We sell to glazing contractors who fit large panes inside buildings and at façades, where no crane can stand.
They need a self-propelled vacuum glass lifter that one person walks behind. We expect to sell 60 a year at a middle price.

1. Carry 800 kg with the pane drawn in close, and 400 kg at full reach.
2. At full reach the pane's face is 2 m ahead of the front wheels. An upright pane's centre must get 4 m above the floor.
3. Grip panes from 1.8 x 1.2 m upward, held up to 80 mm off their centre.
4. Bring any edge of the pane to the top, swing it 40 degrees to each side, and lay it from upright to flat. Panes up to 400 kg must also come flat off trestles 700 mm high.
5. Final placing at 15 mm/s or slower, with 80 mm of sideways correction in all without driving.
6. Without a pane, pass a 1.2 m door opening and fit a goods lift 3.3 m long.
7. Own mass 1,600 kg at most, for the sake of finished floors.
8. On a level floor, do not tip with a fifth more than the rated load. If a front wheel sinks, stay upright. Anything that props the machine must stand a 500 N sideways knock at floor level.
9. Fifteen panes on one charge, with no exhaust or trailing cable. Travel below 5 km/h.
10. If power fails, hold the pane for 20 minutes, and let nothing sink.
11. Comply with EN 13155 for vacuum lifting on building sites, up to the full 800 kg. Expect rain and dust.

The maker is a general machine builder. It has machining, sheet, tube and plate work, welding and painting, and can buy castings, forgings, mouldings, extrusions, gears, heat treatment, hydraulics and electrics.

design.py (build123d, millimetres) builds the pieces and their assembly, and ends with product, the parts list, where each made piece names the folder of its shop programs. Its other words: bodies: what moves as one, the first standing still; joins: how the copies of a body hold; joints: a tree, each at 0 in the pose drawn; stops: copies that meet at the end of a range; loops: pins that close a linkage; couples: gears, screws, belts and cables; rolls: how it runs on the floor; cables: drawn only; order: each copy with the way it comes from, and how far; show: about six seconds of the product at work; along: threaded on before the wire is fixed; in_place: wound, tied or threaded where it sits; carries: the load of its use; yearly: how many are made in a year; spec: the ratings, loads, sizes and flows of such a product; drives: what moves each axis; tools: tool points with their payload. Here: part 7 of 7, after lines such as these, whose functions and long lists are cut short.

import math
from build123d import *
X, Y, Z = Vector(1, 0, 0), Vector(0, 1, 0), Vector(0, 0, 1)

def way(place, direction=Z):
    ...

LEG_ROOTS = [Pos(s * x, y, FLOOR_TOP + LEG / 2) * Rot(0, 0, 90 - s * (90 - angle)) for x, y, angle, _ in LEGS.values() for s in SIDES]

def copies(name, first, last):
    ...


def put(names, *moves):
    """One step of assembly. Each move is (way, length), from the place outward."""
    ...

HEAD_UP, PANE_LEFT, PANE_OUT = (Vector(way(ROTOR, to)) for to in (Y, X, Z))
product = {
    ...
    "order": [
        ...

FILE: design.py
        put(copies("Bolt M10x30", 7, 14), (PANE_OUT, 40)),
        put(copies("Driver spacer", 1, 2), (PANE_OUT, 80)),
        put("Union driver-1", (PANE_OUT, 40)),
        put(copies("Cap screw M8x50", 1, 2), (PANE_OUT, 60)),
        put(copies("Cap screw M6x16", 4, 5), (PANE_OUT, 26)),
        {"group": "left upper extension", "steps": [
            put("Extension-1"),
            put("Bar socket-1", (PANE_OUT, 70)),
        ]},
        put("@left upper extension", (PANE_LEFT, 320)),
        {"group": "left lower extension", "steps": [
            put("Extension-2"),
            put("Bar socket-2", (PANE_OUT, 70)),
        ]},
        put("@left lower extension", (PANE_LEFT, 320)),
        {"group": "right lower extension", "steps": [
            put("Extension-3"),
            put("Bar socket-3", (PANE_OUT, 70)),
        ]},
        put("@right lower extension", (-PANE_LEFT, 320)),
        {"group": "right upper extension", "steps": [
            put("Extension-4"),
            put("Bar socket-4", (PANE_OUT, 70)),
        ]},
        put("@right upper extension", (-PANE_LEFT, 320)),
        put(["Bolt M10x70-1", "Bolt M10x70-4"], (HEAD_UP, 80)),
        put(copies("Bolt M10x70", 2, 3), (-HEAD_UP, 80)),
        put(["Rail sleeve-1", "Rail sleeve-4"], (-HEAD_UP, 70)),
        put(copies("Rail sleeve", 2, 3), (HEAD_UP, 70)),
        put(["Lock nut M10-1", "Lock nut M10-4"], (-HEAD_UP, 30)),
        put(copies("Lock nut M10", 2, 3), (HEAD_UP, 30)),
        put(copies("End bar", 1, 2), (HEAD_UP, 680)),
        put(copies("Bolt M10x80", 1, 4), (PANE_OUT, 90)),
        put(copies("Socket sleeve", 1, 4), (-PANE_OUT, 80)),
        put(copies("Lock nut M10", 5, 8), (-PANE_OUT, 30)),
        put(copies("Cup sleeve", 1, 8), (-PANE_OUT, 70)),
        put(copies("Tube plug", 1, 4), (HEAD_UP, 30)),
        put(copies("Tube plug", 5, 8), (-HEAD_UP, 30)),
        put(copies("Cup cushion", 1, 8), (PANE_OUT, 30)),
        put([*copies("Cup back", 1, 8), *copies("Cup pad", 1, 8)], (PANE_OUT, 40)),
        put(copies("Washer M16", 1, 8), (-PANE_OUT, 20)),
        put(copies("Bolt M16x80", 1, 8), (-PANE_OUT, 90)),
        put(copies("Cup valve", 1, 8), (-PANE_OUT, 60)),
        put(copies("Banjo screw", 1, 8), (-PANE_OUT, 60)),
        {"group": "left front leg", "steps": [
            put("Front leg-1"),
            put("Foot nut-1", (Z, 70)),
            put("Leg cap-1", (Vector(way(LEG_ROOTS[0], X)), 20)),
            put("Screw foot-1", (-Z, 130)),
            put("Knob nut-1", (Z, 50)),
            put("Foot knob-1", (Z, 40)),
        ]},
        put("@left front leg", (Vector(way(LEG_ROOTS[0], X)), 200)),
        put("Lock pin-1", (Z, 110)),
        {"group": "right front leg", "steps": [
            put("Front leg-2"),
            put("Foot nut-2", (Z, 70)),
            put("Leg cap-2", (Vector(way(LEG_ROOTS[1], X)), 20)),
            put("Screw foot-2", (-Z, 130)),
            put("Knob nut-2", (Z, 50)),
            put("Foot knob-2", (Z, 40)),
        ]},
        put("@right front leg", (Vector(way(LEG_ROOTS[1], X)), 200)),
        put("Lock pin-2", (Z, 110)),
        {"group": "left rear leg", "steps": [
            put("Rear leg-1"),
            put("Foot nut-3", (Z, 70)),
            put("Leg cap-3", (Vector(way(LEG_ROOTS[2], X)), 20)),
            put("Screw foot-3", (-Z, 130)),
            put("Knob nut-3", (Z, 50)),
            put("Foot knob-3", (Z, 40)),
        ]},
        put("@left rear leg", (Vector(way(LEG_ROOTS[2], X)), 150)),
        put("Lock pin-3", (Z, 110)),
        {"group": "right rear leg", "steps": [
            put("Rear leg-2"),
            put("Foot nut-4", (Z, 70)),
            put("Leg cap-4", (Vector(way(LEG_ROOTS[3], X)), 20)),
            put("Screw foot-4", (-Z, 130)),
            put("Knob nut-4", (Z, 50)),
            put("Foot knob-4", (Z, 40)),
        ]},
        put("@right rear leg", (Vector(way(LEG_ROOTS[3], X)), 150)),
        put("Lock pin-4", (Z, 110)),
        put(copies("Leg pin", 1, 4), (Z, 110)),
        put(copies("Small end washer", 9, 12), (-Z, 20)),
        put(copies("Button screw M10x20", 14, 17), (-Z, 30)),
        {"group": "hood", "steps": [
            put("Hood top-1"),
            put("Hood bevel left-1", (X, 40)),
            put("Hood bevel right-1", (-X, 40)),
            put("Hood skirt-1", (X, 30)),
            put("Hood skirt-2", (-X, 30)),
            put("Hood front-1", (-Y, 30)),
            put("Slot trim-1", (Y, 320)),
        ]},
        put("@hood", (Z, 8), (-Y, 15), (Z, 150), (-Y, 1200)),
        put(["Button screw M6x8-7", "Button screw M6x8-9", "Button screw M6x8-11"], (X, 18)),
        put(["Button screw M6x8-8", "Button screw M6x8-10", "Button screw M6x8-12"], (-X, 18)),
        {"group": "front cover", "steps": [
            put("Front cover-1"),
            put("Cover side-1", (X, 30)),
            put("Cover side-2", (-X, 30)),
        ]},
        put("@front cover", (Z, 300)),
        put(copies("Button screw M6x12", 3, 4), (-Y, 22)),
    ],
}
